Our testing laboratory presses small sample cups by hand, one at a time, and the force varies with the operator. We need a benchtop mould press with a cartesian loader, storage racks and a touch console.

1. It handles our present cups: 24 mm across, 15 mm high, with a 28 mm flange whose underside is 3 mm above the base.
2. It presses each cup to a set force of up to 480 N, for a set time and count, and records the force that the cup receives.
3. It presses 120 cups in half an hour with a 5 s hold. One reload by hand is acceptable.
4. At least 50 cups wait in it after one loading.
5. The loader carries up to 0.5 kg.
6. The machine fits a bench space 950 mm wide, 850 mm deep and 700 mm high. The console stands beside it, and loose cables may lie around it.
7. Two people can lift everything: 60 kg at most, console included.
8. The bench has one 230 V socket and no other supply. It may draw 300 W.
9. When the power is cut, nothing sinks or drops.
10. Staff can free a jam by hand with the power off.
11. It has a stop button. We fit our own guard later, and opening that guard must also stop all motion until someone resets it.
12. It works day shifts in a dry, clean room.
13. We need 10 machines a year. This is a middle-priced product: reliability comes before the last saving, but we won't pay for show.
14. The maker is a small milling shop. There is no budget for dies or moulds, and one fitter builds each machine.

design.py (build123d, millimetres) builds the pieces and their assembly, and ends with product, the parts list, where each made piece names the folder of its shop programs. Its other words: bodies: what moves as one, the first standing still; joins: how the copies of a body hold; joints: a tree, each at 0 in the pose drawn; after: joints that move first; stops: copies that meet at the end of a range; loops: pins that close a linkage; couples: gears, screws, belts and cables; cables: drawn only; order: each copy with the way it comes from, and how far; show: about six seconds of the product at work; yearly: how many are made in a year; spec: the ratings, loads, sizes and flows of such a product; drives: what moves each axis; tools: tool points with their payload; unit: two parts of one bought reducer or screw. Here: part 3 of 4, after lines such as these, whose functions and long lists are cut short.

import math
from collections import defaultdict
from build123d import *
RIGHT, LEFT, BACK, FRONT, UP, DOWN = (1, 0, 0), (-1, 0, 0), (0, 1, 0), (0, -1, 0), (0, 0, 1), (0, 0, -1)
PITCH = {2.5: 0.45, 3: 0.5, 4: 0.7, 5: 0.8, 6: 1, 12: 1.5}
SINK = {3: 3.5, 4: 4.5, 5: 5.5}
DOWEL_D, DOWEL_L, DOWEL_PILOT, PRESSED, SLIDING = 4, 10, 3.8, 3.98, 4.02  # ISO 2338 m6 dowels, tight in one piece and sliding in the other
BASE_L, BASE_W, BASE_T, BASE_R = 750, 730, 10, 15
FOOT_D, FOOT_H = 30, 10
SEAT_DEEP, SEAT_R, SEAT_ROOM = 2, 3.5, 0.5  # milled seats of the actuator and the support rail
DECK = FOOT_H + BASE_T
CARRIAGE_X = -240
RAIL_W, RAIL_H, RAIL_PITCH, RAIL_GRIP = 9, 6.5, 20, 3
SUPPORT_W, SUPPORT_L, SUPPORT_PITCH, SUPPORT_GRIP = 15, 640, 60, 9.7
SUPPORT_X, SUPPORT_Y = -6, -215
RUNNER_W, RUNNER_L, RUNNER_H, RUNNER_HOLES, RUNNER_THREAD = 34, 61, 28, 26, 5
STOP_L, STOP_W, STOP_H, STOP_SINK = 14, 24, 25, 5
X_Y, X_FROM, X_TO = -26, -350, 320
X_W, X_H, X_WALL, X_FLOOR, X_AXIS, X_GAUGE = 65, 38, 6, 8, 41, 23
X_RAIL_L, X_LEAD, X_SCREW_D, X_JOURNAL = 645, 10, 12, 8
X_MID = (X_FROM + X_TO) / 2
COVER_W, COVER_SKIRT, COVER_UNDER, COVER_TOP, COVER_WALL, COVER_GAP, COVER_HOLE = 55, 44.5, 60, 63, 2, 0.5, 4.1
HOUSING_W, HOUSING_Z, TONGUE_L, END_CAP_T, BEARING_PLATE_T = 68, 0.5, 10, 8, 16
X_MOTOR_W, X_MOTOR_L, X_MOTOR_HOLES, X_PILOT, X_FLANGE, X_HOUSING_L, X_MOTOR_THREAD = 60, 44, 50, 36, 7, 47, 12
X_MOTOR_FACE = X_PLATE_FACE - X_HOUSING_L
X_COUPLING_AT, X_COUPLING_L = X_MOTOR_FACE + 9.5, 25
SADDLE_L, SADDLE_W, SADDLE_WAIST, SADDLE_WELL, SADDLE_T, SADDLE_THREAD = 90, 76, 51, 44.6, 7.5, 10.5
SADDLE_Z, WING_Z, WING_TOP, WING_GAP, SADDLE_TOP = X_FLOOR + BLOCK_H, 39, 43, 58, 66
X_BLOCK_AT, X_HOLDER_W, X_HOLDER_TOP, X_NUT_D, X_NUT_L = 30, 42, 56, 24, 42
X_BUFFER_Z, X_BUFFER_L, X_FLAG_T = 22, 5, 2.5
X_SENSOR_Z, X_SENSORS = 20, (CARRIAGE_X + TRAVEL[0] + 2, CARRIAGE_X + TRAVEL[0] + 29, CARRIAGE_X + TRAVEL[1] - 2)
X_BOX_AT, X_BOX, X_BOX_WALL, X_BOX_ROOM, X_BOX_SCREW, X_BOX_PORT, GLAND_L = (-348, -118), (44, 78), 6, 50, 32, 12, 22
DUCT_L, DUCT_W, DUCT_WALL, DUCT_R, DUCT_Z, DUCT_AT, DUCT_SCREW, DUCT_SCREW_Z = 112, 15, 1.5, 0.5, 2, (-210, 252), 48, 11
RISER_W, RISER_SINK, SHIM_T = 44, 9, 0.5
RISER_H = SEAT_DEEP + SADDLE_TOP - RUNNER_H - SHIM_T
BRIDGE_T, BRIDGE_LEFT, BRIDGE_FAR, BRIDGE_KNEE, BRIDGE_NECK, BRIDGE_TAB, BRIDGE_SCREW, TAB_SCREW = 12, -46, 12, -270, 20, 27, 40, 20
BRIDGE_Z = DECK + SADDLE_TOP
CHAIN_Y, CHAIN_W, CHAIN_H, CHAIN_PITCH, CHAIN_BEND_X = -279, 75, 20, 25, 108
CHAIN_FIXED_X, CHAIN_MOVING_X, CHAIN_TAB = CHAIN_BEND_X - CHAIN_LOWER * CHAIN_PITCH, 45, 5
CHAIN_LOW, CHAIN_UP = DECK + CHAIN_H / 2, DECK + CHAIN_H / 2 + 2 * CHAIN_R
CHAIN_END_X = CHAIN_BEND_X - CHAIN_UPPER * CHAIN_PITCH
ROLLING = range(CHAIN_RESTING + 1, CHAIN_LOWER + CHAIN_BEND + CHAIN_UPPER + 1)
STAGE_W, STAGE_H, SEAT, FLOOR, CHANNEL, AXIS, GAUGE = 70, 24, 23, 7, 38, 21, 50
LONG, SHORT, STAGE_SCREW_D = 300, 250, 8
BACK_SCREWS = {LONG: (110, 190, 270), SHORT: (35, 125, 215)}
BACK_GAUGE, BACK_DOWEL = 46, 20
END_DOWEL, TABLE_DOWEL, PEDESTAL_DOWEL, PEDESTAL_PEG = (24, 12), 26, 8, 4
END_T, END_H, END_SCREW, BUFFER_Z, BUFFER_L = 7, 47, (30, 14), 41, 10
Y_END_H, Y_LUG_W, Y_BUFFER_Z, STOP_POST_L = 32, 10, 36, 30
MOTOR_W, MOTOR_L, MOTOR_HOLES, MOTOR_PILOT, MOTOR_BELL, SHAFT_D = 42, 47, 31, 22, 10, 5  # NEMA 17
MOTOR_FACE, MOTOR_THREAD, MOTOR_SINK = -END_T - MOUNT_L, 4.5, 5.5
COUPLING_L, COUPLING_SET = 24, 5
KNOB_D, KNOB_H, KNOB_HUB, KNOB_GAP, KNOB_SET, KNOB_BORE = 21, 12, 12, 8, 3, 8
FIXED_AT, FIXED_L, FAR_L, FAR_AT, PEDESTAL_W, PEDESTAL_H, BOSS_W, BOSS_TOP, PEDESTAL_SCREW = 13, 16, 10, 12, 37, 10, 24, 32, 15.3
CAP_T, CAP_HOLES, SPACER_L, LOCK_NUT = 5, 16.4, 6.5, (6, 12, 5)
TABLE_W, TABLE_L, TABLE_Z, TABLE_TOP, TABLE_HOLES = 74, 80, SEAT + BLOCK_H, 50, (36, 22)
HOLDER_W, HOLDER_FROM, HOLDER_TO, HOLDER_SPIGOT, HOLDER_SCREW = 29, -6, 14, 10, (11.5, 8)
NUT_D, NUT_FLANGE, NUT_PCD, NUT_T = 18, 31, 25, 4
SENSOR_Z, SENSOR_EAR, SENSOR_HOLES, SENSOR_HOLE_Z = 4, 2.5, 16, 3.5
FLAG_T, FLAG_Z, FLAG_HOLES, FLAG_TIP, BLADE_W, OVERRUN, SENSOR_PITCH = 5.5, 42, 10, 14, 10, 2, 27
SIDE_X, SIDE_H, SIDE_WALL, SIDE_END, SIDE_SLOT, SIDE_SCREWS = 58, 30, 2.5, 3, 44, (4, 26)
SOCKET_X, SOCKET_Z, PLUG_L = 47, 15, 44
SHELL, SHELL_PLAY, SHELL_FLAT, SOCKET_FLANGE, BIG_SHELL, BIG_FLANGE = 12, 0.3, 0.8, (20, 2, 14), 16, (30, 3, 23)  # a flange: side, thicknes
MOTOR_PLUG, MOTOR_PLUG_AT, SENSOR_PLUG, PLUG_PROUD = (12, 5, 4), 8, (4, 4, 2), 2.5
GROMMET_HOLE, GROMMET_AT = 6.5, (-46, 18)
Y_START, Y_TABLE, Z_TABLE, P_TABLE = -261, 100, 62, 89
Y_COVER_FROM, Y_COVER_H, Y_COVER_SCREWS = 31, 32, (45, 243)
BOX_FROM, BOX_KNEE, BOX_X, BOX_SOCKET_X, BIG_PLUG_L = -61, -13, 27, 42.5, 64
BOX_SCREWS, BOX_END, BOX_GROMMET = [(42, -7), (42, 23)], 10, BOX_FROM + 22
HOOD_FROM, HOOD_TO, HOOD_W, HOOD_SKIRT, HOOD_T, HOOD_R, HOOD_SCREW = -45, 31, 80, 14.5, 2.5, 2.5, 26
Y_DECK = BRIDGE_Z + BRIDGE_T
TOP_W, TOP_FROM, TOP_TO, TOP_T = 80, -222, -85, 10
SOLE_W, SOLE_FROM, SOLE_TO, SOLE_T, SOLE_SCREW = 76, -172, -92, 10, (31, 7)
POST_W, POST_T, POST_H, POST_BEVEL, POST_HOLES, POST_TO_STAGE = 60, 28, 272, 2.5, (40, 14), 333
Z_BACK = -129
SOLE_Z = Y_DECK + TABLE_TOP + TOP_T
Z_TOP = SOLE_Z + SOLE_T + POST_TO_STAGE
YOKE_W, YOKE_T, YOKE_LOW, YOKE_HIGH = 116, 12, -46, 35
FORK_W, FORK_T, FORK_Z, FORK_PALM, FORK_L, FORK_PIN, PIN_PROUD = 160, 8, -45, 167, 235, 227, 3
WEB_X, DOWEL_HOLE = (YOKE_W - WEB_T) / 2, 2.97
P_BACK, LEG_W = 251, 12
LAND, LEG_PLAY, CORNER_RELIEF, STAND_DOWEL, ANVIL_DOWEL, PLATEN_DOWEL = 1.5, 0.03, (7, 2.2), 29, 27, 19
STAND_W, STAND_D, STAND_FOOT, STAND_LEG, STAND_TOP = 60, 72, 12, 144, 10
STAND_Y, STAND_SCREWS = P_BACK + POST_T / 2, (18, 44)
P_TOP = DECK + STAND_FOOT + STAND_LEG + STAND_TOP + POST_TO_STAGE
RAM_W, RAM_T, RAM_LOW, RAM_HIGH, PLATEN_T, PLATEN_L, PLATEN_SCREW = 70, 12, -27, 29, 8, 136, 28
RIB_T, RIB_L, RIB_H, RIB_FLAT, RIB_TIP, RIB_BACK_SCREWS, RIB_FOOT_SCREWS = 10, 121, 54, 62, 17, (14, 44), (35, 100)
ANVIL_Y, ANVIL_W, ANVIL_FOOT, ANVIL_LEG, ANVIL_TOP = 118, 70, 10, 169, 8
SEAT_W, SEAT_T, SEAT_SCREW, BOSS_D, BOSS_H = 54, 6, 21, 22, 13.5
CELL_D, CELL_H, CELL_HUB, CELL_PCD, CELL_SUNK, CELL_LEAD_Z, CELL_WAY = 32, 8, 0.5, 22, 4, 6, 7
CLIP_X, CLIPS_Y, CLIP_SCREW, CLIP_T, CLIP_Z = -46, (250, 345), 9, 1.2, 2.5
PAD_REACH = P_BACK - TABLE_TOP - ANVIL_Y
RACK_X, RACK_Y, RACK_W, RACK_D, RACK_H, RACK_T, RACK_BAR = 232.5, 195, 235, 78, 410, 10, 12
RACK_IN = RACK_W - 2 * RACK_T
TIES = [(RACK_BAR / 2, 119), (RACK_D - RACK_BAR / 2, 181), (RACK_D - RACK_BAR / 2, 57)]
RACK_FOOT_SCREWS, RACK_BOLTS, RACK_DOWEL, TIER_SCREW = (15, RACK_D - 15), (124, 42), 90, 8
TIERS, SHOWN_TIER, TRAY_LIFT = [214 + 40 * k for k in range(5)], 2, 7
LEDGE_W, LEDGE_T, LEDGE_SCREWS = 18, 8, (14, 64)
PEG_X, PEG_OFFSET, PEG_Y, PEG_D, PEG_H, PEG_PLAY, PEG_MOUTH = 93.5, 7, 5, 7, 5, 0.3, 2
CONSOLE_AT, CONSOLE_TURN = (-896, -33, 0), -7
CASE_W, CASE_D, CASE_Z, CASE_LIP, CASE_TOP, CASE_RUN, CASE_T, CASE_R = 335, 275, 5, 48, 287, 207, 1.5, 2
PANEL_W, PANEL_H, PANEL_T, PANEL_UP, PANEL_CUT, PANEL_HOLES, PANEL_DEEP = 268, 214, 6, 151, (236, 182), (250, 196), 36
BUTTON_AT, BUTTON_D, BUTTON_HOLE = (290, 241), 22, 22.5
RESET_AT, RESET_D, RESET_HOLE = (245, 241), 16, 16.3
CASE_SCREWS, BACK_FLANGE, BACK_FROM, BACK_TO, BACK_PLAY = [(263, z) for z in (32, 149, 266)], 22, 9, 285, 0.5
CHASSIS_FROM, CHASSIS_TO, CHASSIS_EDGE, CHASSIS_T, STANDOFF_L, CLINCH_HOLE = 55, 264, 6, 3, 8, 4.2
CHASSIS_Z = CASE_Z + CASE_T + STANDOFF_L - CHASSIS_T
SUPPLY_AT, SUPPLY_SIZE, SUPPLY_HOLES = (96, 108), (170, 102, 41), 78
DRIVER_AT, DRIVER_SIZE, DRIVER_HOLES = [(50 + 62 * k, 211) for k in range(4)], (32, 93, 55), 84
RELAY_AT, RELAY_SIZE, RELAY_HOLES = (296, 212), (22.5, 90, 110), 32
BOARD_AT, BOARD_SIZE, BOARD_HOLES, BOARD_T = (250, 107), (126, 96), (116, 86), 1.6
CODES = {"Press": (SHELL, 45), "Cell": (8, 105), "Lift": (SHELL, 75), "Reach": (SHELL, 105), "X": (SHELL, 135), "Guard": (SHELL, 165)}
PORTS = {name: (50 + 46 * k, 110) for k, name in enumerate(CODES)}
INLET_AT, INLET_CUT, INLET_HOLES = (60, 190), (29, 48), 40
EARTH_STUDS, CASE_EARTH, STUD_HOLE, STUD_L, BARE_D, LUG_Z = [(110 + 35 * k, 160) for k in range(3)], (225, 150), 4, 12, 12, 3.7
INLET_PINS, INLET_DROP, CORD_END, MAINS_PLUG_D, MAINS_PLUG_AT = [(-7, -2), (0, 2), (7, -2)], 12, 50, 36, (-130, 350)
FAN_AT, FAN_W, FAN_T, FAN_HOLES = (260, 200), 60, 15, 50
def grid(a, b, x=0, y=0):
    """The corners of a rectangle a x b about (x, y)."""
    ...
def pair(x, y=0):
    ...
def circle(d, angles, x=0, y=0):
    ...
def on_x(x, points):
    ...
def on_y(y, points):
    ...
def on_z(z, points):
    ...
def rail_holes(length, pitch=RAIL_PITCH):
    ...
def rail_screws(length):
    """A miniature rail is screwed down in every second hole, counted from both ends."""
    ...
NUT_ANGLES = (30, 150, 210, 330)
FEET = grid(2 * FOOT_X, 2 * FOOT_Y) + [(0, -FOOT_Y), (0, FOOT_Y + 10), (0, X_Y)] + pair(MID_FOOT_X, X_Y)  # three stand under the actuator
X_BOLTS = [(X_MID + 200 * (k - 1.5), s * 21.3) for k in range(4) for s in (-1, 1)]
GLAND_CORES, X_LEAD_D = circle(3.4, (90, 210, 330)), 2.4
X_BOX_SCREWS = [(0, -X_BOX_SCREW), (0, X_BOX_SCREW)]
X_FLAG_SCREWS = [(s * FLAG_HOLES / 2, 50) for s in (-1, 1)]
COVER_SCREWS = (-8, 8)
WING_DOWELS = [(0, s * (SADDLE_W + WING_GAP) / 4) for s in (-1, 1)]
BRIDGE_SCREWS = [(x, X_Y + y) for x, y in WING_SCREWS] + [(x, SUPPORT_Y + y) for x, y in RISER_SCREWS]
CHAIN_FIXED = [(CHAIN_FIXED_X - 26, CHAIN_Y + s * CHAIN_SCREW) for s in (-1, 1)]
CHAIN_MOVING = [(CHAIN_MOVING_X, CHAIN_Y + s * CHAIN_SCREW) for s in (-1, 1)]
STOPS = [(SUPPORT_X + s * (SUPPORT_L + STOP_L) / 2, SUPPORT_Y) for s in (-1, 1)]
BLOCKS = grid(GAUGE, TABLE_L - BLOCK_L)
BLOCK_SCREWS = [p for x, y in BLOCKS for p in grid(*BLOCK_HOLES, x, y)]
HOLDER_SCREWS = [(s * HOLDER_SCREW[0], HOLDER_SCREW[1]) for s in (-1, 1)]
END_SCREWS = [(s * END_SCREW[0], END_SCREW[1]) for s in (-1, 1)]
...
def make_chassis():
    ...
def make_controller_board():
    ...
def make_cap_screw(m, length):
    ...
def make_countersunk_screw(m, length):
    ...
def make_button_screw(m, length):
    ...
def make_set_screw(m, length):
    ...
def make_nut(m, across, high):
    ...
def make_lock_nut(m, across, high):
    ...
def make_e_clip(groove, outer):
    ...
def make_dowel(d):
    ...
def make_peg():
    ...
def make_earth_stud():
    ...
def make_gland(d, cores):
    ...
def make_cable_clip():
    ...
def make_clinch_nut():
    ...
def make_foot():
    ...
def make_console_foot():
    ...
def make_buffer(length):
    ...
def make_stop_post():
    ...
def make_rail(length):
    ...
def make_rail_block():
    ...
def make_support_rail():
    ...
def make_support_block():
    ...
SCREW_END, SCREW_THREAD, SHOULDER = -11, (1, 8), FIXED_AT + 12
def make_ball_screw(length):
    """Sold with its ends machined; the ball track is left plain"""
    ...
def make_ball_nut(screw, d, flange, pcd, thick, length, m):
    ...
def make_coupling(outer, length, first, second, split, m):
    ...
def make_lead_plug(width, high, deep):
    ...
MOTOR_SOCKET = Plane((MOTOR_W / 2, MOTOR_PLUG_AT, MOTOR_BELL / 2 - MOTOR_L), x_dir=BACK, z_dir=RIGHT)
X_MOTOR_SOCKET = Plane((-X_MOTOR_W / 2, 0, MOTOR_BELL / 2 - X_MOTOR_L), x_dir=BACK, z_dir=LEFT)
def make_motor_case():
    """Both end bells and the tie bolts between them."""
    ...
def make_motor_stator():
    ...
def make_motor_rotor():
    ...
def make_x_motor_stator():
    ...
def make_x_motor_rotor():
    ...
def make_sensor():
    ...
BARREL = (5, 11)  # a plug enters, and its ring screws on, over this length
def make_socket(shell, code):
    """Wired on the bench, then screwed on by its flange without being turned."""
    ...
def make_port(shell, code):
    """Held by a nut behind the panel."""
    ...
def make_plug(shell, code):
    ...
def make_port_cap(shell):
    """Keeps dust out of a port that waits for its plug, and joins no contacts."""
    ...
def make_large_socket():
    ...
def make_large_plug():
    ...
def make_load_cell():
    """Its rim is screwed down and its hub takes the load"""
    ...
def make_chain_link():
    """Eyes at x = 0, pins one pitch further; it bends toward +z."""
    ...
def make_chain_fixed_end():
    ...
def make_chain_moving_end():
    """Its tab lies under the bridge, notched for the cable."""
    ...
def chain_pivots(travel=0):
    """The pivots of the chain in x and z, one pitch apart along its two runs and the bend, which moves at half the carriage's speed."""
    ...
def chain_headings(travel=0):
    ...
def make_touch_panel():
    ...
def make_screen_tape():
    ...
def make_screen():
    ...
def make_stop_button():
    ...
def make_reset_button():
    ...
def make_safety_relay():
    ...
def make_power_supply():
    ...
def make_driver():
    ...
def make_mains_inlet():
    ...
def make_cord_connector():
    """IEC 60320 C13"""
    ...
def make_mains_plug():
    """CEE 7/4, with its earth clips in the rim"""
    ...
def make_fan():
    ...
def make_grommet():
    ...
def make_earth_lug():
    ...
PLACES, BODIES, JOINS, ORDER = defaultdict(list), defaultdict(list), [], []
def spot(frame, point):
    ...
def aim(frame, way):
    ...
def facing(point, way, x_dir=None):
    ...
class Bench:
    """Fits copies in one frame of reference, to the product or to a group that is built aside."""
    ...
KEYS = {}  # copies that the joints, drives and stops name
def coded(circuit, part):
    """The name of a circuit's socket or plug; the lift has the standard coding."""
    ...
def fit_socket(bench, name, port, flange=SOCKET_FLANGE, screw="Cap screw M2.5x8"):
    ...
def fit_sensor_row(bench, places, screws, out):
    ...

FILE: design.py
def fit_x_axis():
    x = Bench(Location((0, X_Y, DECK)), "frame")
    saddle, rotor = x.at(Pos(CARRIAGE_X, 0, 0), "carriage"), x.at(body="travel rotor")
    axial = lambda at: facing((at, 0, X_AXIS), RIGHT, BACK)
    table, nut, screw = saddle.copy("X saddle"), saddle.copy("X ball nut", axial(-X_NUT_L / 2)), rotor.copy("X ball screw", axial(0))
    buffers = [x.copy("X buffer", facing((at, 0, X_BUFFER_Z), way)) for at, way in ((X_FROM + TONGUE_L, RIGHT), (X_TO - TONGUE_L, LEFT))]
    housings = [x.copy("X bearing housing", Pos(X_FROM, 0, 0)), x.copy("X end housing", Pos(X_TO, 0, 0)), x.copy("X motor housing", axial(X_MOTOR_FACE))]
    rails = [x.copy("X rail", Pos(X_MID, s * X_GAUGE / 2, X_FLOOR)) for s in (-1, 1)]
    x.step([x.copy("X body"), *rails, *housings, *buffers, table, nut, screw], UP)  # its cover is off while it is bolted down
    x.screws("Cap screw M4x12", on_z(X_FLOOR - SINK[4], X_BOLTS), UP)
    x.put("X cover", way=UP)
    x.screws("Button screw M3x8", [(at, y, COVER_TOP) for at in (X_FROM + TONGUE_L / 2, X_TO - TONGUE_L / 2) for y in COVER_SCREWS], UP)
    saddle.dowels(table, on_z(SADDLE_TOP, WING_DOWELS), UP)

    rotor.put("X coupling", axial(X_COUPLING_AT), LEFT, 40)
    rotor.screws("Set screw M4x8", [(X_COUPLING_AT + X_COUPLING_L - COUPLING_SET, 0, X_AXIS + 10.5)], UP)
    motor = x.step([x.copy("X motor stator", axial(X_MOTOR_FACE)), rotor.copy("X motor rotor", axial(X_MOTOR_FACE))], LEFT, 30)
    x.screws("Cap screw M4x16", on_x(X_MOTOR_FACE - X_FLANGE, grid(X_MOTOR_HOLES, X_MOTOR_HOLES, 0, X_AXIS)), LEFT)
    rotor.screws("Set screw M4x8", [(X_COUPLING_AT + COUPLING_SET, 0, X_AXIS + 11.5)], UP)
    x.put("X motor plug", axial(X_MOTOR_FACE) * Location(X_MOTOR_SOCKET), FRONT, 8)

    fit_sensor_row(x, [Location((at, -X_W / 2, X_SENSOR_Z), -90) for at in X_SENSORS], on_y(-X_W / 2 - SENSOR_EAR, sensor_screws(X_SENSORS, X_SENSOR_Z)), FRONT)
    x.several("Sensor duct", [Pos(at, -(X_W + DUCT_W) / 2, DUCT_Z + DUCT_W / 2) for at in DUCT_AT], FRONT, 20)
    x.screws("Cap screw M3x6", [(at + s * DUCT_SCREW, -X_W / 2 - DUCT_WALL, DUCT_SCREW_Z) for at in DUCT_AT for s in (-1, 1)], FRONT, 25)
    saddle.put("X flag", facing((0, -SADDLE_W / 2, 0), FRONT, RIGHT), FRONT, 20)
    saddle.screws("Button screw M3x8", on_y(-SADDLE_W / 2 - X_FLAG_T, X_FLAG_SCREWS), FRONT)

    home, side = Bench(X_BOX_FRAME, "frame"), X_BOX[0] / 2
    box, port = home.aside(), facing((-side, -X_BOX_PORT, SOCKET_Z), LEFT, BACK)
    box.put("X junction box")
    box.put("Gland", facing((-side, X_BOX_PORT, SOCKET_Z), LEFT, UP), LEFT, 12)
    box.put("Sensor gland", facing((side, -X_BOX_PORT, SOCKET_Z), RIGHT, BACK), RIGHT, 12)
    fit_socket(box, "X socket", port)
    home.add("travel junction box", box, UP)
    home.screws("Cap screw M4x30", on_z(SIDE_H - 8, X_BOX_SCREWS), UP)
    home.put("X plug", port, LEFT, 15)
    KEYS["travel"] = dict(at=spot(x.frame, (CARRIAGE_X, 0, X_AXIS)), way=list(RIGHT), screw=screw, nut=nut, motor=motor, table=table, buffers=buffers)


def fit_stage(stage, axis, moving, length, table_at, spindle_names):
    """Builds one small stage on the bench given, up to its knob."""
    rotor, table = stage.at(body=axis + " rotor"), stage.at(Pos(0, table_at, 0), moving)
    axial = lambda at: facing((0, at, AXIS), BACK, LEFT)
    body = stage.put("Long body" if length == LONG else "Short body")
    stage.dowels(body, on_z(FLOOR, floor_dowels(length)), UP, DOWEL_L - PEDESTAL_PEG)
    stage.dowels(body, on_y(0, END_DOWELS), FRONT)
    stage.dowels(body, on_z(0, back_dowels(length)), DOWN)
    stage.several("Long rail" if length == LONG else "Short rail", [Location((s * GAUGE / 2, length / 2, SEAT), 90) for s in (-1, 1)], UP, 15)
    stage.screws("Cap screw M3x10", [(s * GAUGE / 2, length / 2 + y, SEAT + RAIL_GRIP) for s in (-1, 1) for y in rail_screws(length - 5)], UP)

    spindle = stage.aside()
    turning, sliding = spindle.at(body=rotor.body), spindle.at(Pos(0, table_at, 0), moving)
    screw, nut = spindle.step([turning.copy(spindle_names[0], axial(0)), sliding.copy(spindle_names[1], axial(HOLDER_FROM))])
    sliding.put("Nut holder", way=BACK, travel=length - table_at + 10)
    sliding.screws("Cap screw M3x10", on_y(HOLDER_FROM - NUT_T, circle(NUT_PCD, NUT_ANGLES, 0, AXIS)), FRONT)
    spindle.put("Fixed block", Pos(0, FIXED_AT, 0), FRONT, 45)
    for at in (6, 0):
        spindle.bearing("706", axial(FIXED_AT + at), rotor.body, FRONT, 40)
    spindle.put("Bearing cap", axial(FIXED_AT - CAP_T), FRONT, 30)
    spindle.screws("Cap screw M2.5x10", on_y(FIXED_AT - CAP_T, CAP_SCREWS), FRONT)
    turning.put("Spacer", axial(FIXED_AT - SPACER_L), FRONT, 30)
    turning.put("Lock nut M6", axial(FIXED_AT - SPACER_L - LOCK_NUT[2]), FRONT, 25)
    spindle.bearing("696", axial(length - FAR_AT - 4), rotor.body, BACK, 15)
    turning.put("E-clip 4", facing((0, length - FAR_AT + 1, AXIS), BACK, DOWN), UP, 12)
    spindle.put("Far block", Pos(0, length - FAR_AT, 0), BACK, 15)
    stage.add(axis + " spindle", spindle, UP, 40)
    feet = [(x, FIXED_AT + y) for x, y in FIXED_SCREWS] + [(x, length - FAR_AT) for x, _ in FAR_SCREWS]
    stage.screws("Cap screw M3x16", on_z(FLOOR + PEDESTAL_H, feet), UP)
    for row, way, run in ((BLOCKS[::2], FRONT, table_at), (BLOCKS[1::2], BACK, length - table_at)):
        table.several("Rail block", [Location((x, y, SEAT), 90) for x, y in row], way, run)
    slide = table.aside()
    top = slide.put("Table")
    slide.dowels(top, on_z(TABLE_TOP, TABLE_DOWELS), UP)
    table.add(axis + " table", slide, UP, 15)
    table.screws("Cap screw M3x16", on_z(TABLE_TOP - SINK[3], BLOCK_SCREWS), UP)
    table.screws("Cap screw M3x20", on_z(TABLE_TOP - SINK[3], HOLDER_SCREWS), UP)
    rotor.put("Coupling", axial(-COUPLING_L), FRONT, 20)
    rotor.screws("Set screw M3x6", [(0, -COUPLING_SET, AXIS + 8)], UP)

    drive = stage.aside()
    drive.put("Motor housing", Pos(0, MOTOR_FACE, 0))
    drive.put("Motor end plate", way=BACK, travel=10)
    case = axial(MOTOR_FACE) * Rot(0, 0, 90 + 90 * stage_side(length))  # its socket looks to the sensors' side
    motor = drive.step([drive.copy("Motor case", case), drive.copy("Motor stator", case), drive.copy("Motor rotor", axial(MOTOR_FACE), rotor.body)], FRONT, 25)
    drive.put("Motor plug", case * Location(MOTOR_SOCKET), (stage_side(length), 0, 0), 8)
    drive.screws("Cap screw M3x30", on_y(-MOTOR_SINK, MOTOR_SCREWS), BACK)
    if length == SHORT:
        drive.put("Stop post", facing((0, 0, BUFFER_Z), BACK, RIGHT), BACK, 10)
    first = drive.put("Buffer", facing((0, STOP_POST_L if length == SHORT else 0, BUFFER_Z), BACK), BACK, 10)
    stage.add(axis + " drive", drive, FRONT, 60)
    stage.screws("Cap screw M4x16", on_y(-END_T, END_SCREWS), FRONT)
    rotor.screws("Set screw M3x6", [(0, COUPLING_SET - COUPLING_L, AXIS + 8)], UP)
    knob = MOTOR_FACE - MOTOR_L - KNOB_GAP
    rotor.put("Knob", facing((0, knob, AXIS), FRONT, RIGHT), FRONT, 15)
    rotor.screws("Set screw M3x4", [(0, knob - KNOB_SET, AXIS + KNOB_HUB / 2)], UP)
    far = stage.aside()
    plate, buffer, z = ("Y end plate", "Short buffer", Y_BUFFER_Z) if length == SHORT else ("Far end plate", "Buffer", BUFFER_Z)
    far.put(plate, Pos(0, length, 0))
    last = far.put(buffer, facing((0, length, z), FRONT), FRONT, 10)
    stage.add(axis + " far end", far, BACK, 20)
    stage.screws("Cap screw M4x16", on_y(length + END_T, END_SCREWS), BACK)
    KEYS[axis] = dict(at=spot(stage.frame, (0, table_at, AXIS)), way=aim(stage.frame, BACK), screw=screw, nut=nut, motor=motor[1:], table=top, buffers=(first, last))


def fit_sensors(stage, moving, length, table_at):
    side = stage_side(length)
    out, turn, table = (side, 0, 0), 90 - 90 * side, stage.at(Pos(0, table_at, 0), moving)
    places = [Location((side * STAGE_W / 2, y, SENSOR_Z), turn) for y in stage_sensors(length)]
    fit_sensor_row(stage, places, on_x(side * (STAGE_W / 2 + SENSOR_EAR), sensor_screws(stage_sensors(length), SENSOR_Z)), out)
    table.put("Flag", Location((side * TABLE_W / 2, 0, 0), turn), UP, 40)
    table.screws("Cap screw M3x12", on_x(side * (TABLE_W / 2 + FLAG_T), FLAG_SCREWS), out)


def fit_upright(frame, axis, fixed, moving, table_at):
    """A long stage, screwed to its post. Its cover is wired on the bench, and the harness is plugged into the sensors as the cover goes on."""
    home, port = Bench(frame, fixed), facing((-SOCKET_X, -END_T, SOCKET_Z), FRONT, RIGHT)
    stage, cover = home.aside(), home.aside()
    fit_stage(stage, axis, moving, LONG, table_at, ("Upright ball screw", "Upright ball nut"))
    fit_sensors(stage, moving, LONG, table_at)
    cover.put("Sensor cover")
    cover.put("Grommet", facing((*GROMMET_AT, SIDE_H), DOWN), UP, 8)
    fit_socket(cover, coded(axis.capitalize(), "socket"), port)
    stage.add(axis + " cover", cover, LEFT, 25)
    stage.screws("Cap screw M3x30", on_x(-SIDE_X, SIDE_COVER_SCREWS), LEFT)
    home.add(axis + " stage", stage, UP, 20)
    home.screws("Cap screw M4x30", [(s * BACK_GAUGE / 2, y, 7 - POST_T) for s in (-1, 1) for y in BACK_SCREWS[LONG]], DOWN)
    home.put(coded(axis.capitalize(), "plug"), port, FRONT, 15)


X_BOX_FRAME = Location((*X_BOX_AT, DECK))
Y_FRAME = Location((CARRIAGE_X, Y_START, Y_DECK))
Z_FRAME = facing((CARRIAGE_X, Z_BACK, Z_TOP), BACK, RIGHT)
P_FRAME = facing((0, P_BACK, P_TOP), FRONT, LEFT)
CONSOLE = Location(CONSOLE_AT, CONSOLE_TURN)

def fit_base():
    base = Bench(Location((0, 0, FOOT_H)), "frame")
    plate = base.put("Base plate")
    base.dowels(plate, on_z(BASE_T, BASE_DOWELS), UP)
    base.several("Foot", [Pos(x, y, 0) for x, y in FEET], DOWN, 12)


def fit_bridge():
    deck = Bench(Location((0, 0, DECK)), "frame")
    seat = deck.at(Pos(0, SUPPORT_Y, -SEAT_DEEP))
    seat.put("Support rail", Pos(SUPPORT_X, 0, 0), UP)
    seat.screws("Cap screw M4x16", [(SUPPORT_X + x, 0, SUPPORT_GRIP) for x in rail_holes(SUPPORT_L, SUPPORT_PITCH)], UP)
    runner = seat.at(Pos(CARRIAGE_X, 0, 0), "carriage")
    runner.put("Support block", way=LEFT, travel=125)
    runner.put("Riser", Pos(0, 0, RUNNER_H), UP)
    runner.screws("Cap screw M4x35", on_z(RUNNER_H + RISER_H - RISER_SINK, grid(RUNNER_HOLES, RUNNER_HOLES)), UP)
    runner.put("Shim", Pos(0, 0, RUNNER_H + RISER_H), UP)
    deck.several("Rail stop", [Pos(x, y, 0) for x, y in STOPS], UP)
    deck.screws("Cap screw M5x30", on_z(STOP_H - STOP_SINK, STOPS), UP)
    chain = Bench(Location((0, CHAIN_Y, 0)), "frame")
    links = [chain.copy("Chain link", Location((x, 0, z), (0, -heading, 0)), f"link {k}" if k in ROLLING else "frame") for k, ((x, z), heading) in enumerate(zip(chain_pivots(), chain_headings()), 1)]
    chain.put("Chain fixed end", Pos(CHAIN_FIXED_X, 0, CHAIN_LOW), UP)
    for link in [*links, chain.copy("Chain moving end", Pos(CHAIN_END_X, 0, CHAIN_UP), "carriage")]:
        chain.step([link], in_place="opened")
    deck.screws("Cap screw M4x12", on_z(CHAIN_TAB, CHAIN_FIXED), UP)

    home = Bench(Location((CARRIAGE_X, 0, BRIDGE_Z)), "carriage")
    stage = Bench(Y_FRAME, "carriage", [])
    fit_stage(stage, "reach", "column", SHORT, Y_TABLE, ("Y ball screw", "Y ball nut"))
    under = Bench(home.frame, "carriage", stage.steps)
    under.put("Bridge", way=DOWN, travel=20)
    under.screws("Cap screw M4x16", [(s * BACK_GAUGE / 2, Y_START + y, SINK[4]) for s in (-1, 1) for y in BACK_SCREWS[SHORT]], DOWN)
    home.add("bridge", stage, UP)
    home.screws("Cap screw M4x16", on_z(BRIDGE_T - SINK[4], BRIDGE_SCREWS), UP)
    home.screws("Cap screw M4x16", on_z(BRIDGE_T - SINK[4], CHAIN_MOVING), UP)
    home.several("Nut M4", [facing(p, DOWN) for p in on_z(-CHAIN_TAB, CHAIN_MOVING)], DOWN, 6)
    stage = Bench(Y_FRAME, "carriage")
    fit_sensors(stage, "column", SHORT, Y_TABLE)
    stage.put("Y sensor cover", way=RIGHT, travel=25)
    stage.screws("Cap screw M3x30", [(SIDE_X, y, SIDE_SCREWS[0]) for y in Y_COVER_SCREWS], RIGHT)
    box, port = stage.aside(), facing((BOX_SOCKET_X, BOX_FROM, SOCKET_Z), FRONT, RIGHT)
    box.put("Junction box")
    box.put("Grommet", facing((BOX_X, BOX_GROMMET, SOCKET_Z), RIGHT), LEFT, 8)
    fit_socket(box, "Large socket", port, BIG_FLANGE, "Cap screw M3x8")
    stage.add("junction box", box, UP)
    stage.screws("Cap screw M4x30", on_z(SIDE_H - 8, BOX_SCREWS), UP)
    stage.put("Large plug", port, FRONT, 15)
    stage.put("Y hood", Pos(0, 0, END_H), UP, 25)
    stage.screws("Countersunk screw M3x8", on_z(END_H + HOOD_T, HOOD_SCREWS), UP)


def fit_column():
    column = Bench(Location((CARRIAGE_X, 0, SOLE_Z)), "column")
    top, post = column.aside(), column.aside()
    top.dowels(top.put("Y top plate", Pos(0, 0, -TOP_T)), on_z(0, SOLE_DOWELS), UP)
    column.add("top plate", top, UP)
    column.screws("Cap screw M5x12", on_z(-7, grid(*TABLE_HOLES, 0, Y_START + Y_TABLE)), UP)
    post.dowels(post.put("Column sole"), [(x, Z_BACK - POST_T / 2 + y, SOLE_T) for x, y in POST_DOWELS], UP)
    post.put("Post", Pos(0, Z_BACK - POST_T / 2, SOLE_T), UP, 15)
    post.screws("Cap screw M5x16", on_z(SINK[5], grid(*POST_HOLES, 0, Z_BACK - POST_T / 2)), DOWN)
    column.add("column post", post, UP)
    column.screws("Cap screw M4x12", on_z(SOLE_T - SINK[4], SOLE_SCREWS), UP)
    fit_upright(Z_FRAME, "lift", "column", "fork", Z_TABLE)

    home = Bench(Location((CARRIAGE_X, Z_BACK + TABLE_TOP, Z_TOP - Z_TABLE)), "fork")
    hand = home.aside()
    blade = hand.at(Pos(0, YOKE_T, FORK_Z))
    blade.dowels(blade.put("Fork"), on_y(0, FORK_DOWELS), FRONT)
    JOINS.extend([pin, "Fork-1", "press"] for pin in blade.several("Dowel", [Pos(x, y, FORK_T + PIN_PROUD - DOWEL_L) for x, y in FORK_PINS], UP, 12))
    blade.several("Fork gusset", [Pos(s * WEB_X, 0, FORK_T) for s in (-1, 1)], UP)
    blade.screws("Countersunk screw M4x16", on_z(0, FORK_SCREWS), DOWN)
    hand.put("Fork yoke", way=FRONT, travel=15)
    hand.screws("Cap screw M4x20", on_y(0, YOKE_SCREWS), FRONT)
    home.add("fork", hand, BACK, 20)
    home.screws("Cap screw M5x16", on_y(YOKE_T - SINK[5], grid(*TABLE_HOLES)), BACK)


def fit_legs(home, name, legs, high, bolts, bolt):
    """A foot plate with its four legs, screwed to the base over its two dowels."""
    frame = home.aside()
    frame.put(name + " foot")
    frame.several(name + " leg", [Pos(x, y, high) for x, y in legs], UP, 15)
    frame.screws("Cap screw M5x16", on_z(SINK[5], legs), DOWN)
    home.add(name.lower(), frame, UP)
    home.screws(bolt, on_z(high - SINK[5], bolts), UP, ANVIL_LEG + 25)


def fit_anvil():
    anvil = Bench(Location((0, ANVIL_Y, DECK)), "frame")
    fit_legs(anvil, "Anvil", ANVIL_LEGS, ANVIL_FOOT, ANVIL_SCREWS, "Cap screw M5x12")
    anvil = anvil.at(Pos(0, 0, ANVIL_FOOT + ANVIL_LEG))
    top = anvil.aside()
    top.put("Anvil top")
    top.put("Load cell", Pos(0, 0, ANVIL_TOP - CELL_SUNK), UP, 15)
    top.screws("Cap screw M3x8", on_z(SINK[3] - LAND, CELL_SCREWS), DOWN)
    top.put("Cell seat", Pos(0, 0, ANVIL_TOP), UP, 15)
    top.screws("Countersunk screw M3x12", on_z(ANVIL_TOP + SEAT_T, pair(SEAT_SCREW)), UP)
    top.put("Anvil boss", facing((0, 0, ANVIL_TOP - CELL_SUNK + CELL_H + CELL_HUB), DOWN, RIGHT), UP, 12)
    anvil.add("anvil top", top, UP)
    anvil.screws("Cap screw M5x16", on_z(ANVIL_TOP - SINK[5], ANVIL_LEGS), UP)
    deck = Bench(Location((0, 0, DECK)), "frame")
    deck.several("Cable clip", [Pos(CLIP_X, y, 0) for y in CLIPS_Y], UP)
    deck.screws("Button screw M4x8", on_z(CLIP_T, CLIP_SCREWS), UP)


def fit_press():
    stand = Bench(Location((0, STAND_Y, DECK)), "frame")
    fit_legs(stand, "Stand", STAND_LEGS, STAND_FOOT, grid(*STAND_SCREWS), "Cap screw M5x16")
    stand = stand.at(Pos(0, 0, STAND_FOOT + STAND_LEG))
    post = stand.aside()
    post.dowels(post.put("Stand top"), on_z(STAND_TOP, POST_DOWELS), UP)
    post.put("Post", Location((0, 0, STAND_TOP), 180), UP, 15)
    post.screws("Cap screw M5x16", on_z(SINK[5], grid(*POST_HOLES)), DOWN)
    stand.add("press post", post, UP)
    stand.screws("Cap screw M5x16", on_z(STAND_TOP - SINK[5], STAND_LEGS), UP)
    fit_upright(P_FRAME, "press", "frame", "ram", P_TABLE)

    home = Bench(Location((0, P_BACK - TABLE_TOP, P_TOP - P_TABLE)), "ram")
    head = home.aside()
    head.dowels(head.put("Ram plate"), on_z(RAM_LOW, PLATEN_DOWELS), DOWN)
    head.put("Press gusset", Location((0, -RAM_T, RAM_LOW), 180), FRONT, 15)
    head.screws("Cap screw M5x16", [(0, -SINK[5], RAM_LOW + z) for z in RIB_BACK_SCREWS], BACK)
    platen = head.at(Pos(0, 0, RAM_LOW - PLATEN_T))
    platen.put("Platen", way=DOWN, travel=15)
    platen.screws("Cap screw M4x12", on_z(SINK[4], PLATEN_SCREWS), DOWN)
    platen.put("Press pad", Pos(0, -PAD_REACH, 0), DOWN, 12)
    home.add("press head", head, FRONT, 15)
    home.screws("Cap screw M5x16", on_y(SINK[5] - RAM_T, grid(*TABLE_HOLES)), FRONT)


def fit_rack(name, x, shown=None):
    """Bolted down while it is still open above."""
    home = Bench(Location((x, RACK_Y, DECK)), "frame")
    rack, ledges = home.aside(), []
    for s, side in ((-1, "Left rack side"), (1, "Rack side")):
        wall = rack if s < 0 else rack.aside()
        wall.put(side, Pos(s * RACK_IN / 2, 0, 0))
        wall.screws("Button screw M3x6", [(s * (RACK_IN + RACK_T) / 2, 0, z + TIER_SCREW) for z in TIERS], FRONT)
        peg, dome = [(s * x, y if s > 0 else RACK_D - y) for x, y in LEDGE_HOLES][::s]
        for z in TIERS:
            ledge = wall.aside()
            ledges.append(ledge.put("Ledge", Location((s * (RACK_IN - LEDGE_W) / 2, RACK_D * (s < 0), z - LEDGE_T / 2), 90 - 90 * s)))
            ledge.put("Peg", Pos(*peg, z), UP, 8)
            ledge.screws("Button screw M4x8", [(*dome, z)], UP)
            wall.add(f"{name} ledge {len(ledges)}", ledge, (-s, 0, 0), 20)
        wall.screws("Countersunk screw M3x20", on_x(s * RACK_W / 2, RACK_LEDGE_SCREWS), (s, 0, 0))
        if s < 0:
            rack.step([rack.copy("Rack foot"), *(rack.copy("Rack tie", Pos(0, y, z)) for y, z in TIES[::2])], RIGHT, 20)
        else:
            rack.add(name + " right side", wall, RIGHT, 30)
        rack.screws("Countersunk screw M4x20", on_x(s * RACK_W / 2, RACK_LOW_SCREWS), (s, 0, 0))
    home.add(name, rack, UP, 20)
    home.screws("Cap screw M5x16", on_z(RACK_BAR - SINK[5], grid(*RACK_BOLTS, 0, RACK_D / 2)), UP, RACK_H + 20)
    home.put("Rack tie", Pos(0, *TIES[1]), BACK, 20)
    home.put("Rack top", Pos(0, 0, RACK_H - RACK_BAR), UP, 20)
    for s in (-1, 1):
        home.screws("Countersunk screw M4x20", on_x(s * RACK_W / 2, RACK_HIGH_SCREWS), (s, 0, 0))
    for k, z in enumerate(TIERS):
        comb = home.at(Pos(0, 0, z), "tray" if k == shown else None).aside()
        tray = comb.put("Tray")
        JOINS.extend([pin, tray, "press"] for pin in comb.several("Dowel", [Pos(x, y, 0) for x, y in TRAY_PINS], UP, 12))
        JOINS.extend([tray, ledge, "rests"] for ledge in ledges[k::len(TIERS)] if k != shown)
        ORDER.extend([{"group": tray.lower(), "steps": comb.steps}, {"put": ["@" + tray.lower()], "path": [[0, 0, PEG_H / 2], [0, RACK_D + 10, 0]]}])


def fit_earth(wall, sheet):
    """A stud pressed into a patch that the coat leaves bare and locked to it by a toothed washer and a nut; a second pair holds its one lug. z points into the case."""
    JOINS.append([wall.put("Earth stud", Pos(0, 0, -CASE_T), DOWN, 15), sheet, "press"])
    for name, z in (("Lock washer", 0), ("Nut M4", 0.5), ("Earth lug", LUG_Z), ("Lock washer", LUG_Z + 0.8), ("Nut M4", LUG_Z + 1.3)):
        wall.put(name, Pos(0, 0, z), UP, 12)


def fit_console():
    home = Bench(CONSOLE, "frame")
    case = home.aside()
    tray = case.put("Console tray")
    fit_earth(case.at(facing((CASE_T, *CASE_EARTH), RIGHT, UP)), tray)
    JOINS.append([case.put("Console face", way=UP), tray, "weld"])  # TIG along the outside corners, ground flush
    JOINS.extend([foot, tray, "glue"] for foot in case.several("Console foot", [Pos(x, y, CASE_Z) for x, y in grid(CASE_W - 70, CASE_D - 50, CASE_W / 2, CASE_D / 2)], DOWN, 10))
    panel = case.at(Location(PANEL_PLANE))
    bezel, tape, screen = panel.step([panel.copy(part) for part in ("Touch panel", "Screen tape", "Screen")], UP, 45)
    JOINS.extend([tape, part, "glue"] for part in (bezel, screen))
    panel.screws("Cap screw M3x6", on_z(-CASE_T, grid(*PANEL_HOLES)), DOWN)
    case.put("Stop button", Pos(*BUTTON_AT, CASE_TOP), UP, 50)
    case.put("Button nut", Pos(*BUTTON_AT, CASE_TOP - CASE_T - 5), DOWN, 50)
    case.put("Reset button", Pos(*RESET_AT, CASE_TOP), UP, 35)
    case.put("Reset nut", Pos(*RESET_AT, CASE_TOP - CASE_T - 4), DOWN, 35)

    deck = case.aside().at(Pos(0, 0, CHASSIS_Z + CHASSIS_T))
    chassis = deck.put("Chassis", Pos(0, 0, -CHASSIS_T))
    JOINS.extend([post, chassis, "press"] for post in deck.several("Standoff", [Pos(x, y, -CHASSIS_T) for x, y in BOARD_SCREWS], DOWN, 12))
    JOINS.extend([post, chassis, "press"] for post in deck.several("Standoff", [facing(p, DOWN) for p in on_z(0, CHASSIS_SCREWS)], UP, 12))
    deck.put("Power supply", Pos(*SUPPLY_AT, 0), UP)
    deck.screws("Cap screw M3x6", on_z(-CHASSIS_T, SUPPLY_SCREWS), DOWN)
    deck.several("Driver", [Pos(x, y, 0) for x, y in DRIVER_AT], UP)
    deck.put("Safety relay", Pos(*RELAY_AT, 0), UP)
    deck.screws("Cap screw M3x6", on_z(3, DRIVER_SCREWS + RELAY_SCREWS), UP)
    deck.put("Controller board", Pos(*BOARD_AT, STANDOFF_L - CHASSIS_T), UP)
    deck.screws("Cap screw M3x6", on_z(STANDOFF_L - CHASSIS_T + BOARD_T, BOARD_SCREWS), UP)
    case.add("chassis", deck, BACK, 230)
    case.screws("Button screw M3x6", on_z(CASE_Z, CHASSIS_SCREWS), DOWN)

    back, inside = case.aside(), CASE_D - CASE_T
    wall = back.put("Console back")
    for x, way in ((2 * CASE_T + BACK_PLAY, RIGHT), (CASE_W - 2 * CASE_T - BACK_PLAY, LEFT)):
        JOINS.extend([nut, wall, "press"] for nut in back.several("Clinch nut", [facing(p, way) for p in on_x(x, CASE_SCREWS)], way, 10))
    for p in on_y(inside, EARTH_STUDS):
        fit_earth(back.at(facing(p, FRONT, UP)), wall)
    ports = {circuit: facing((x, CASE_D, z), BACK, RIGHT) for circuit, (x, z) in PORTS.items()}
    for circuit, (x, z) in PORTS.items():
        back.put(circuit + " port", ports[circuit], BACK, 15)
        back.put("Cell nut" if circuit == "Cell" else "Socket nut", facing((x, inside, z), FRONT), FRONT, 15)
    back.put("Mains inlet", facing((INLET_AT[0], CASE_D, INLET_AT[1]), BACK, LEFT), BACK)
    back.screws("Button screw M3x8", on_y(CASE_D + 3, INLET_SCREWS), BACK)
    back.several("Nut M3", [facing(p, FRONT, UP) for p in on_y(inside, INLET_SCREWS)], FRONT, 40)
    back.put("Fan", facing((FAN_AT[0], inside, FAN_AT[1]), FRONT, RIGHT), FRONT)
    back.screws("Button screw M4x20", on_y(CASE_D, grid(FAN_HOLES, FAN_HOLES, *FAN_AT)), BACK)
    back.several("Nut M4", [facing(p, FRONT) for p in on_y(inside - FAN_T, grid(FAN_HOLES, FAN_HOLES, *FAN_AT))], FRONT, 10)
    case.add("console back", back, BACK, 50)
    case.screws("Button screw M3x6", on_x(0, CASE_SCREWS), LEFT)
    case.screws("Button screw M3x6", on_x(CASE_W, CASE_SCREWS), RIGHT)
    case.step([case.copy(coded(circuit, "plug"), place) for circuit, place in ports.items() if circuit != "Guard"], BACK, 15)
    case.put("Guard cap", ports["Guard"], BACK, 15)  # no link: the circuit stays open
    home.add("console", case, UP)
    cord = home.put("Cord connector", facing((INLET_AT[0], CASE_D, INLET_AT[1] - INLET_DROP), BACK, LEFT), BACK, 25)
    JOINS.append([cord, "Mains inlet-1", "press"])  # sprung contacts grip the pins and a hand pulls it off
    home.put("Mains plug", facing((*MAINS_PLUG_AT, MAINS_PLUG_D / 2), LEFT, FRONT), UP)


fit_base()
fit_x_axis()
fit_bridge()
fit_column()
fit_rack("left rack", -RACK_X)
fit_rack("right rack", RACK_X, SHOWN_TIER)
fit_anvil()
fit_press()
fit_console()


def copies(name, piece):
    return [place * piece for place in PLACES[name]]


if __name__ == "__main__":
    assembly = Compound(children=[
        *copies("Base plate", make_base_plate()),  # Base plate
        *copies("Foot", make_foot()),  # Foot
        *copies("Dowel 4x10", make_dowel(DOWEL_D)),  # Dowel 4x10
        *copies("X body", make_x_body()),  # X body
        *copies("X rail", make_x_rail()),  # X rail
        *copies("Rail block", make_rail_block()),  # Rail block
        *copies("X saddle", make_x_saddle()),  # X saddle
        *copies("X ball screw", make_x_ball_screw()),  # X ball screw
        *copies("X ball nut", ring(X_SCREW_D + 0.06, X_NUT_D, X_NUT_L)),  # X ball nut
        *copies("X bearing housing", make_x_bearing_housing()),  # X bearing housing
        *copies("X buffer", make_buffer(X_BUFFER_L)),  # X buffer
        *copies("Short buffer", make_buffer(X_BUFFER_L)),  # Short buffer
        *copies("X coupling", make_coupling(25, X_COUPLING_L, 8, 6, 15, 4)),  # X coupling
        *copies("X motor housing", make_x_motor_housing()),  # X motor housing
        *copies("X motor stator", make_x_motor_stator()),  # X motor stator
        *copies("X motor rotor", make_x_motor_rotor()),  # X motor rotor
        *copies("X motor plug", make_lead_plug(*MOTOR_PLUG)),  # X motor plug
        *copies("X end housing", make_x_end_housing()),  # X end housing
        *copies("X cover", make_x_cover()),  # X cover
        *copies("Sensor", make_sensor()),  # Sensor
        *copies("Sensor plug", make_lead_plug(*SENSOR_PLUG)),  # Sensor plug
        *copies("Sensor duct", make_sensor_duct()),  # Sensor duct
        *copies("X flag", make_x_flag()),  # X flag
        *copies("X junction box", make_x_junction_box()),  # X junction box
        *copies("Gland", make_gland(6.6, [(0, 0)])),  # Gland
        *copies("Sensor gland", make_gland(X_LEAD_D, GLAND_CORES)),  # Sensor gland
        *copies("Support rail", make_support_rail()),  # Support rail
        *copies("Support block", make_support_block()),  # Support block
        *copies("Riser", make_riser()),  # Riser
        *copies("Shim", make_shim()),  # Shim
        *copies("Rail stop", make_rail_stop()),  # Rail stop
        *copies("Chain fixed end", make_chain_fixed_end()),  # Chain fixed end
        *copies("Chain link", make_chain_link()),  # Chain link
        *copies("Chain moving end", make_chain_moving_end()),  # Chain moving end
        *copies("Short body", make_short_body()),  # Short body
        *copies("Short rail", make_rail(SHORT - 5)),  # Short rail
        *copies("Y ball screw", make_ball_screw(SHORT)),  # Y ball screw
        *copies("Y ball nut", make_ball_nut(STAGE_SCREW_D, NUT_D, NUT_FLANGE, NUT_PCD, NUT_T, 24, 3)),  # Y ball nut
        *copies("Nut holder", make_nut_holder()),  # Nut holder
        *copies("Fixed block", make_fixed_block()),  # Fixed block
        *copies("Bearing 706 outer", ring(10.1, 17, 6)),  # Bearing 706 outer
        *copies("Bearing 706 inner", ring(6, 10, 6)),  # Bearing 706 inner
        *copies("Bearing cap", make_bearing_cap()),  # Bearing cap
        *copies("Spacer", make_spacer()),  # Spacer
        *copies("Lock nut M6", make_lock_nut(*LOCK_NUT)),  # Lock nut M6
        *copies("Bearing 696 outer", ring(9, 15, 5)),  # Bearing 696 outer
        *copies("Bearing 696 inner", ring(6, 8.9, 5)),  # Bearing 696 inner
        *copies("E-clip 4", make_e_clip(4, 9)),  # E-clip 4
        *copies("Far block", make_far_block()),  # Far block
        *copies("Table", make_table()),  # Table
        *copies("Coupling", make_coupling(19, COUPLING_L, SHAFT_D, SHAFT_D, 12.5, 3)),  # Coupling
        *copies("Motor housing", make_motor_housing()),  # Motor housing
        *copies("Motor end plate", make_motor_end_plate()),  # Motor end plate
        *copies("Motor case", make_motor_case()),  # Motor case
        *copies("Motor stator", make_motor_stator()),  # Motor stator
        *copies("Motor rotor", make_motor_rotor()),  # Motor rotor
        *copies("Motor plug", make_lead_plug(*MOTOR_PLUG)),  # Motor plug
        *copies("Stop post", make_stop_post()),  # Stop post
        *copies("Y end plate", make_y_end_plate()),  # Y end plate
        *copies("Knob", make_knob()),  # Knob
        *copies("Far end plate", make_far_end_plate()),  # Far end plate
        *copies("Buffer", make_buffer(BUFFER_L)),  # Buffer
        *copies("Bridge", make_bridge()),  # Bridge
        *copies("Flag", make_flag()),  # Flag
        *copies("Y sensor cover", make_y_sensor_cover()),  # Y sensor cover
        *copies("Junction box", make_junction_box()),  # Junction box
        *copies("Grommet", make_grommet()),  # Grommet
        *copies("Large socket", make_large_socket()),  # Large socket
        *copies("Large plug", make_large_plug()),  # Large plug
        *copies("Y hood", make_y_hood()),  # Y hood
        *copies("Y top plate", make_y_top_plate()),  # Y top plate
        *copies("Post", make_post()),  # Post
        *copies("Column sole", make_column_sole()),  # Column sole
        *copies("Long body", make_long_body()),  # Long body
        *copies("Long rail", make_rail(LONG - 5)),  # Long rail
        *copies("Sensor cover", make_sensor_cover()),  # Sensor cover
        *copies("Socket", make_socket(*CODES["Lift"])),  # Socket
        *copies("Press socket", make_socket(*CODES["Press"])),  # Press socket
        *copies("X socket", make_socket(*CODES["X"])),  # X socket
        *copies("Plug", make_plug(*CODES["Lift"])),  # Plug
        *copies("Press plug", make_plug(*CODES["Press"])),  # Press plug
        *copies("X plug", make_plug(*CODES["X"])),  # X plug
        *copies("Reach plug", make_plug(*CODES["Reach"])),  # Reach plug
        *copies("Cell plug", make_plug(*CODES["Cell"])),  # Cell plug
        *copies("Guard cap", make_port_cap(SHELL)),  # Guard cap
        *copies("Lift port", make_port(*CODES["Lift"])),  # Lift port
        *copies("Press port", make_port(*CODES["Press"])),  # Press port
        *copies("X port", make_port(*CODES["X"])),  # X port
        *copies("Reach port", make_port(*CODES["Reach"])),  # Reach port
        *copies("Cell port", make_port(*CODES["Cell"])),  # Cell port
        *copies("Guard port", make_port(*CODES["Guard"])),  # Guard port
        *copies("Fork", make_fork()),  # Fork
        *copies("Dowel", make_dowel(3)),  # Dowel
        *copies("Fork gusset", make_fork_gusset()),  # Fork gusset
        *copies("Fork yoke", make_fork_yoke()),  # Fork yoke
        *copies("Stand foot", make_stand_foot()),  # Stand foot
        *copies("Stand leg", make_stand_leg()),  # Stand leg
        *copies("Stand top", make_stand_top()),  # Stand top
        *copies("Upright ball screw", make_ball_screw(LONG)),  # Upright ball screw
        *copies("Upright ball nut", make_ball_nut(STAGE_SCREW_D, NUT_D, NUT_FLANGE, NUT_PCD, NUT_T, 22, 3)),  # Upright ball nut
        *copies("Ram plate", make_ram_plate()),  # Ram plate
        *copies("Press gusset", make_press_gusset()),  # Press gusset
        *copies("Platen", make_platen()),  # Platen
        *copies("Press pad", make_press_pad()),  # Press pad
        *copies("Anvil foot", make_anvil_foot()),  # Anvil foot
        *copies("Anvil leg", make_anvil_leg()),  # Anvil leg
        *copies("Anvil top", make_anvil_top()),  # Anvil top
        *copies("Cell seat", make_cell_seat()),  # Cell seat
        *copies("Load cell", make_load_cell()),  # Load cell
        *copies("Anvil boss", make_anvil_boss()),  # Anvil boss
        *copies("Cable clip", make_cable_clip()),  # Cable clip
        *copies("Left rack side", make_left_rack_side()),  # Left rack side
        *copies("Ledge", make_ledge()),  # Ledge
        *copies("Peg", make_peg()),  # Peg
        *copies("Rack foot", make_rack_foot()),  # Rack foot
        *copies("Rack top", make_rack_top()),  # Rack top
        *copies("Rack tie", make_rack_tie()),  # Rack tie
        *copies("Rack side", make_rack_side()),  # Rack side
        *copies("Tray", make_tray()),  # Tray
        *copies("Console tray", make_console_tray()),  # Console tray
        *copies("Console face", make_console_face()),  # Console face
        *copies("Standoff", ring(3, 4.2, STANDOFF_L)),  # Standoff
        *copies("Console foot", make_console_foot()),  # Console foot
        *copies("Touch panel", make_touch_panel()),  # Touch panel
        *copies("Screen tape", make_screen_tape()),  # Screen tape
        *copies("Screen", make_screen()),  # Screen
        *copies("Stop button", make_stop_button()),  # Stop button
        *copies("Button nut", make_nut(BUTTON_D, 27, 5)),  # Button nut
        *copies("Reset button", make_reset_button()),  # Reset button
        *copies("Reset nut", make_nut(RESET_D, 19, 4)),  # Reset nut
        *copies("Chassis", make_chassis()),  # Chassis
        *copies("Power supply", make_power_supply()),  # Power supply
        *copies("Driver", make_driver()),  # Driver
        *copies("Safety relay", make_safety_relay()),  # Safety relay
        *copies("Controller board", make_controller_board()),  # Controller board
        *copies("Console back", make_console_back()),  # Console back
        *copies("Clinch nut", make_clinch_nut()),  # Clinch nut
        *copies("Socket nut", make_nut(12, 18, 6)),  # Socket nut
        *copies("Cell nut", make_nut(8, 13, 4)),  # Cell nut
        *copies("Mains inlet", make_mains_inlet()),  # Mains inlet
        *copies("Nut M3", make_nut(3, 5.5, 2.4)),  # Nut M3
        *copies("Cord connector", make_cord_connector()),  # Cord connector
        *copies("Mains plug", make_mains_plug()),  # Mains plug

        *copies("Fan", make_fan()),  # Fan
        *copies("Earth stud", make_earth_stud()),  # Earth stud
        *copies("Earth lug", make_earth_lug()),  # Earth lug
        *copies("Lock washer", ring(4.3, 8, 0.5)),  # Lock washer
        *copies("Nut M4", make_nut(4, 7, 3.2)),  # Nut M4
        *copies("Button screw M3x6", make_button_screw(3, 6)),  # Button screw M3x6
        *copies("Button screw M3x8", make_button_screw(3, 8)),  # Button screw M3x8
        *copies("Button screw M4x20", make_button_screw(4, 20)),  # Button screw M4x20
        *copies("Button screw M4x8", make_button_screw(4, 8)),  # Button screw M4x8
        *copies("Cap screw M2.5x10", make_cap_screw(2.5, 10)),  # Cap screw M2.5x10
        *copies("Cap screw M2.5x8", make_cap_screw(2.5, 8)),  # Cap screw M2.5x8
        *copies("Cap screw M3x10", make_cap_screw(3, 10)),  # Cap screw M3x10
        *copies("Cap screw M3x12", make_cap_screw(3, 12)),  # Cap screw M3x12
        *copies("Cap screw M3x16", make_cap_screw(3, 16)),  # Cap screw M3x16
        *copies("Cap screw M3x20", make_cap_screw(3, 20)),  # Cap screw M3x20
        *copies("Cap screw M3x30", make_cap_screw(3, 30)),  # Cap screw M3x30
        *copies("Cap screw M3x6", make_cap_screw(3, 6)),  # Cap screw M3x6
        *copies("Cap screw M3x8", make_cap_screw(3, 8)),  # Cap screw M3x8
        *copies("Cap screw M4x12", make_cap_screw(4, 12)),  # Cap screw M4x12
        *copies("Cap screw M4x16", make_cap_screw(4, 16)),  # Cap screw M4x16
        *copies("Cap screw M4x20", make_cap_screw(4, 20)),  # Cap screw M4x20
        *copies("Cap screw M4x30", make_cap_screw(4, 30)),  # Cap screw M4x30
        *copies("Cap screw M4x35", make_cap_screw(4, 35)),  # Cap screw M4x35
        *copies("Cap screw M5x12", make_cap_screw(5, 12)),  # Cap screw M5x12
        *copies("Cap screw M5x16", make_cap_screw(5, 16)),  # Cap screw M5x16
        *copies("Cap screw M5x30", make_cap_screw(5, 30)),  # Cap screw M5x30
        *copies("Countersunk screw M3x12", make_countersunk_screw(3, 12)),  # Countersunk screw M3x12
        *copies("Countersunk screw M3x20", make_countersunk_screw(3, 20)),  # Countersunk screw M3x20
        *copies("Countersunk screw M3x8", make_countersunk_screw(3, 8)),  # Countersunk screw M3x8
        *copies("Countersunk screw M4x16", make_countersunk_screw(4, 16)),  # Countersunk screw M4x16
        *copies("Countersunk screw M4x20", make_countersunk_screw(4, 20)),  # Countersunk screw M4x20
        *copies("Set screw M3x4", make_set_screw(3, 4)),  # Set screw M3x4
        *copies("Set screw M3x6", make_set_screw(3, 6)),  # Set screw M3x6
        *copies("Set screw M4x8", make_set_screw(4, 8)),  # Set screw M4x8
    ])

ALUMINIUM = "aluminium 6061-T6"
MADE_BLACK = (
    "Base plate", "Rail stop", "Riser", "Bridge", "X junction box", "Long body", "Short body",
    "Motor end plate", "Far end plate", "Y end plate", "Motor housing", "Fixed block", "Bearing cap", "Far block", "Table", "Nut holder", "Flag", "Knob",
    "Sensor cover", "Y sensor cover", "Junction box", "Y top plate", "Column sole", "Post", "Fork yoke", "Fork gusset", "Fork", "Ram plate",
    "Press gusset", "Platen", "Stand leg", "Anvil leg", "Stand foot", "Stand top", "Anvil foot", "Anvil top", "Cell seat", "Rack side",
    "Left rack side", "Rack foot", "Rack top", "Rack tie", "Ledge", "Tray")


def made(name, material=ALUMINIUM, finish="#1c1c20 anodised"):
    return {name: {"folder": name.lower().replace(" ", "_"), "material": material, "finish": finish}}


def bought(name, sold_as, grams, finish="stainless steel", material="steel", threads=(), **more):
    return {name: {"bought": sold_as, "finish": finish, "material": material, "grams": grams, **({"threads": list(threads)} if threads else {}), **more}}


def thread(d, start, end, male=False, pitch=None):
    return {"male": male, "d": d, "pitch": pitch or PITCH[d], "from": list(start), "to": list(end)}


def tapped(d, points, z0, z1):
    return [thread(d, (x, y, z0), (x, y, z1)) for x, y in points]


def tapped_y(d, points, y0, y1):
    return [thread(d, (x, y0, z), (x, y1, z)) for x, z in points]


def connector(circuit):
    """The socket, the plug and the console's port of one circuit; the plug's ring screws onto either."""
    shell, code = CODES[circuit]
    sold_as = f"circular connector {shell} mm, {12 if shell == SHELL else 4} pin 3 A, keys at {code} degrees"
    inner, outer = (thread(shell + 2, *((0, 0, z) for z in BARREL), male, 1) for male in (False, True))
    parts = ((coded(circuit, "socket"), 1, [outer]), (coded(circuit, "plug"), 3, [inner]), (circuit + " port", 1, [outer, thread(shell, (0, 0, 0), (0, 0, -10), True, 1)]))
    return [bought(name, sold_as, weight * shell, "nickel", "zinc", threads) for name, weight, threads in parts if name in PLACES]


def set_screw_threads(m, outer, length):
    return [thread(m, (0, outer / 2, z), (0, 2, z)) for z in (COUPLING_SET, length - COUPLING_SET)]


# Every screw, the pegs and the studs of pad and boss go in with medium thread locker
STANDARDS = {"Cap screw": "ISO4762", "Countersunk screw": "ISO10642", "Button screw": "ISO7380", "Set screw": "ISO4026"}
GUIDE, SUPPORT_GUIDE, CHAIN = "miniature linear guide MGN9C", "linear guide HGH15CA", "cable drag chain 20 x 75, pitch 25, with end brackets and strain relief"
ACTUATOR = "ball screw actuator 65 wide, stroke 550, 1210 C7 screw, twin size 9 guides, with cover, buffers and a flange for a 60 mm motor"
MOTOR, X_MOTOR = "five-phase stepper motor 42 mm double shaft 24 V 1.8 A 0.37 Nm, with plug-in lead", "five-phase stepper motor 60 mm 24 V 2.4 A 0.66 Nm, with plug-in lead"
SENSOR = "slot photo sensor NPN 24 V 15 mA, with plug-in lead"
PANEL, LARGE_CONNECTOR = "touch panel PC 10.4 inch 24 V 15 W, with brass M3 inserts", "circular connector 16 pin keyed 5 A"
MAINS_CORD = "three-core mains cord 230 V 10 A with earthed Schuko plug and IEC C13 connector"
JOURNAL = thread(6, (0, 0, SCREW_THREAD[0]), (0, 0, SCREW_THREAD[1]), True, 0.75)
STUD = thread(3, (0, 0, 0), (0, 0, -5), True)
PIECES = {}
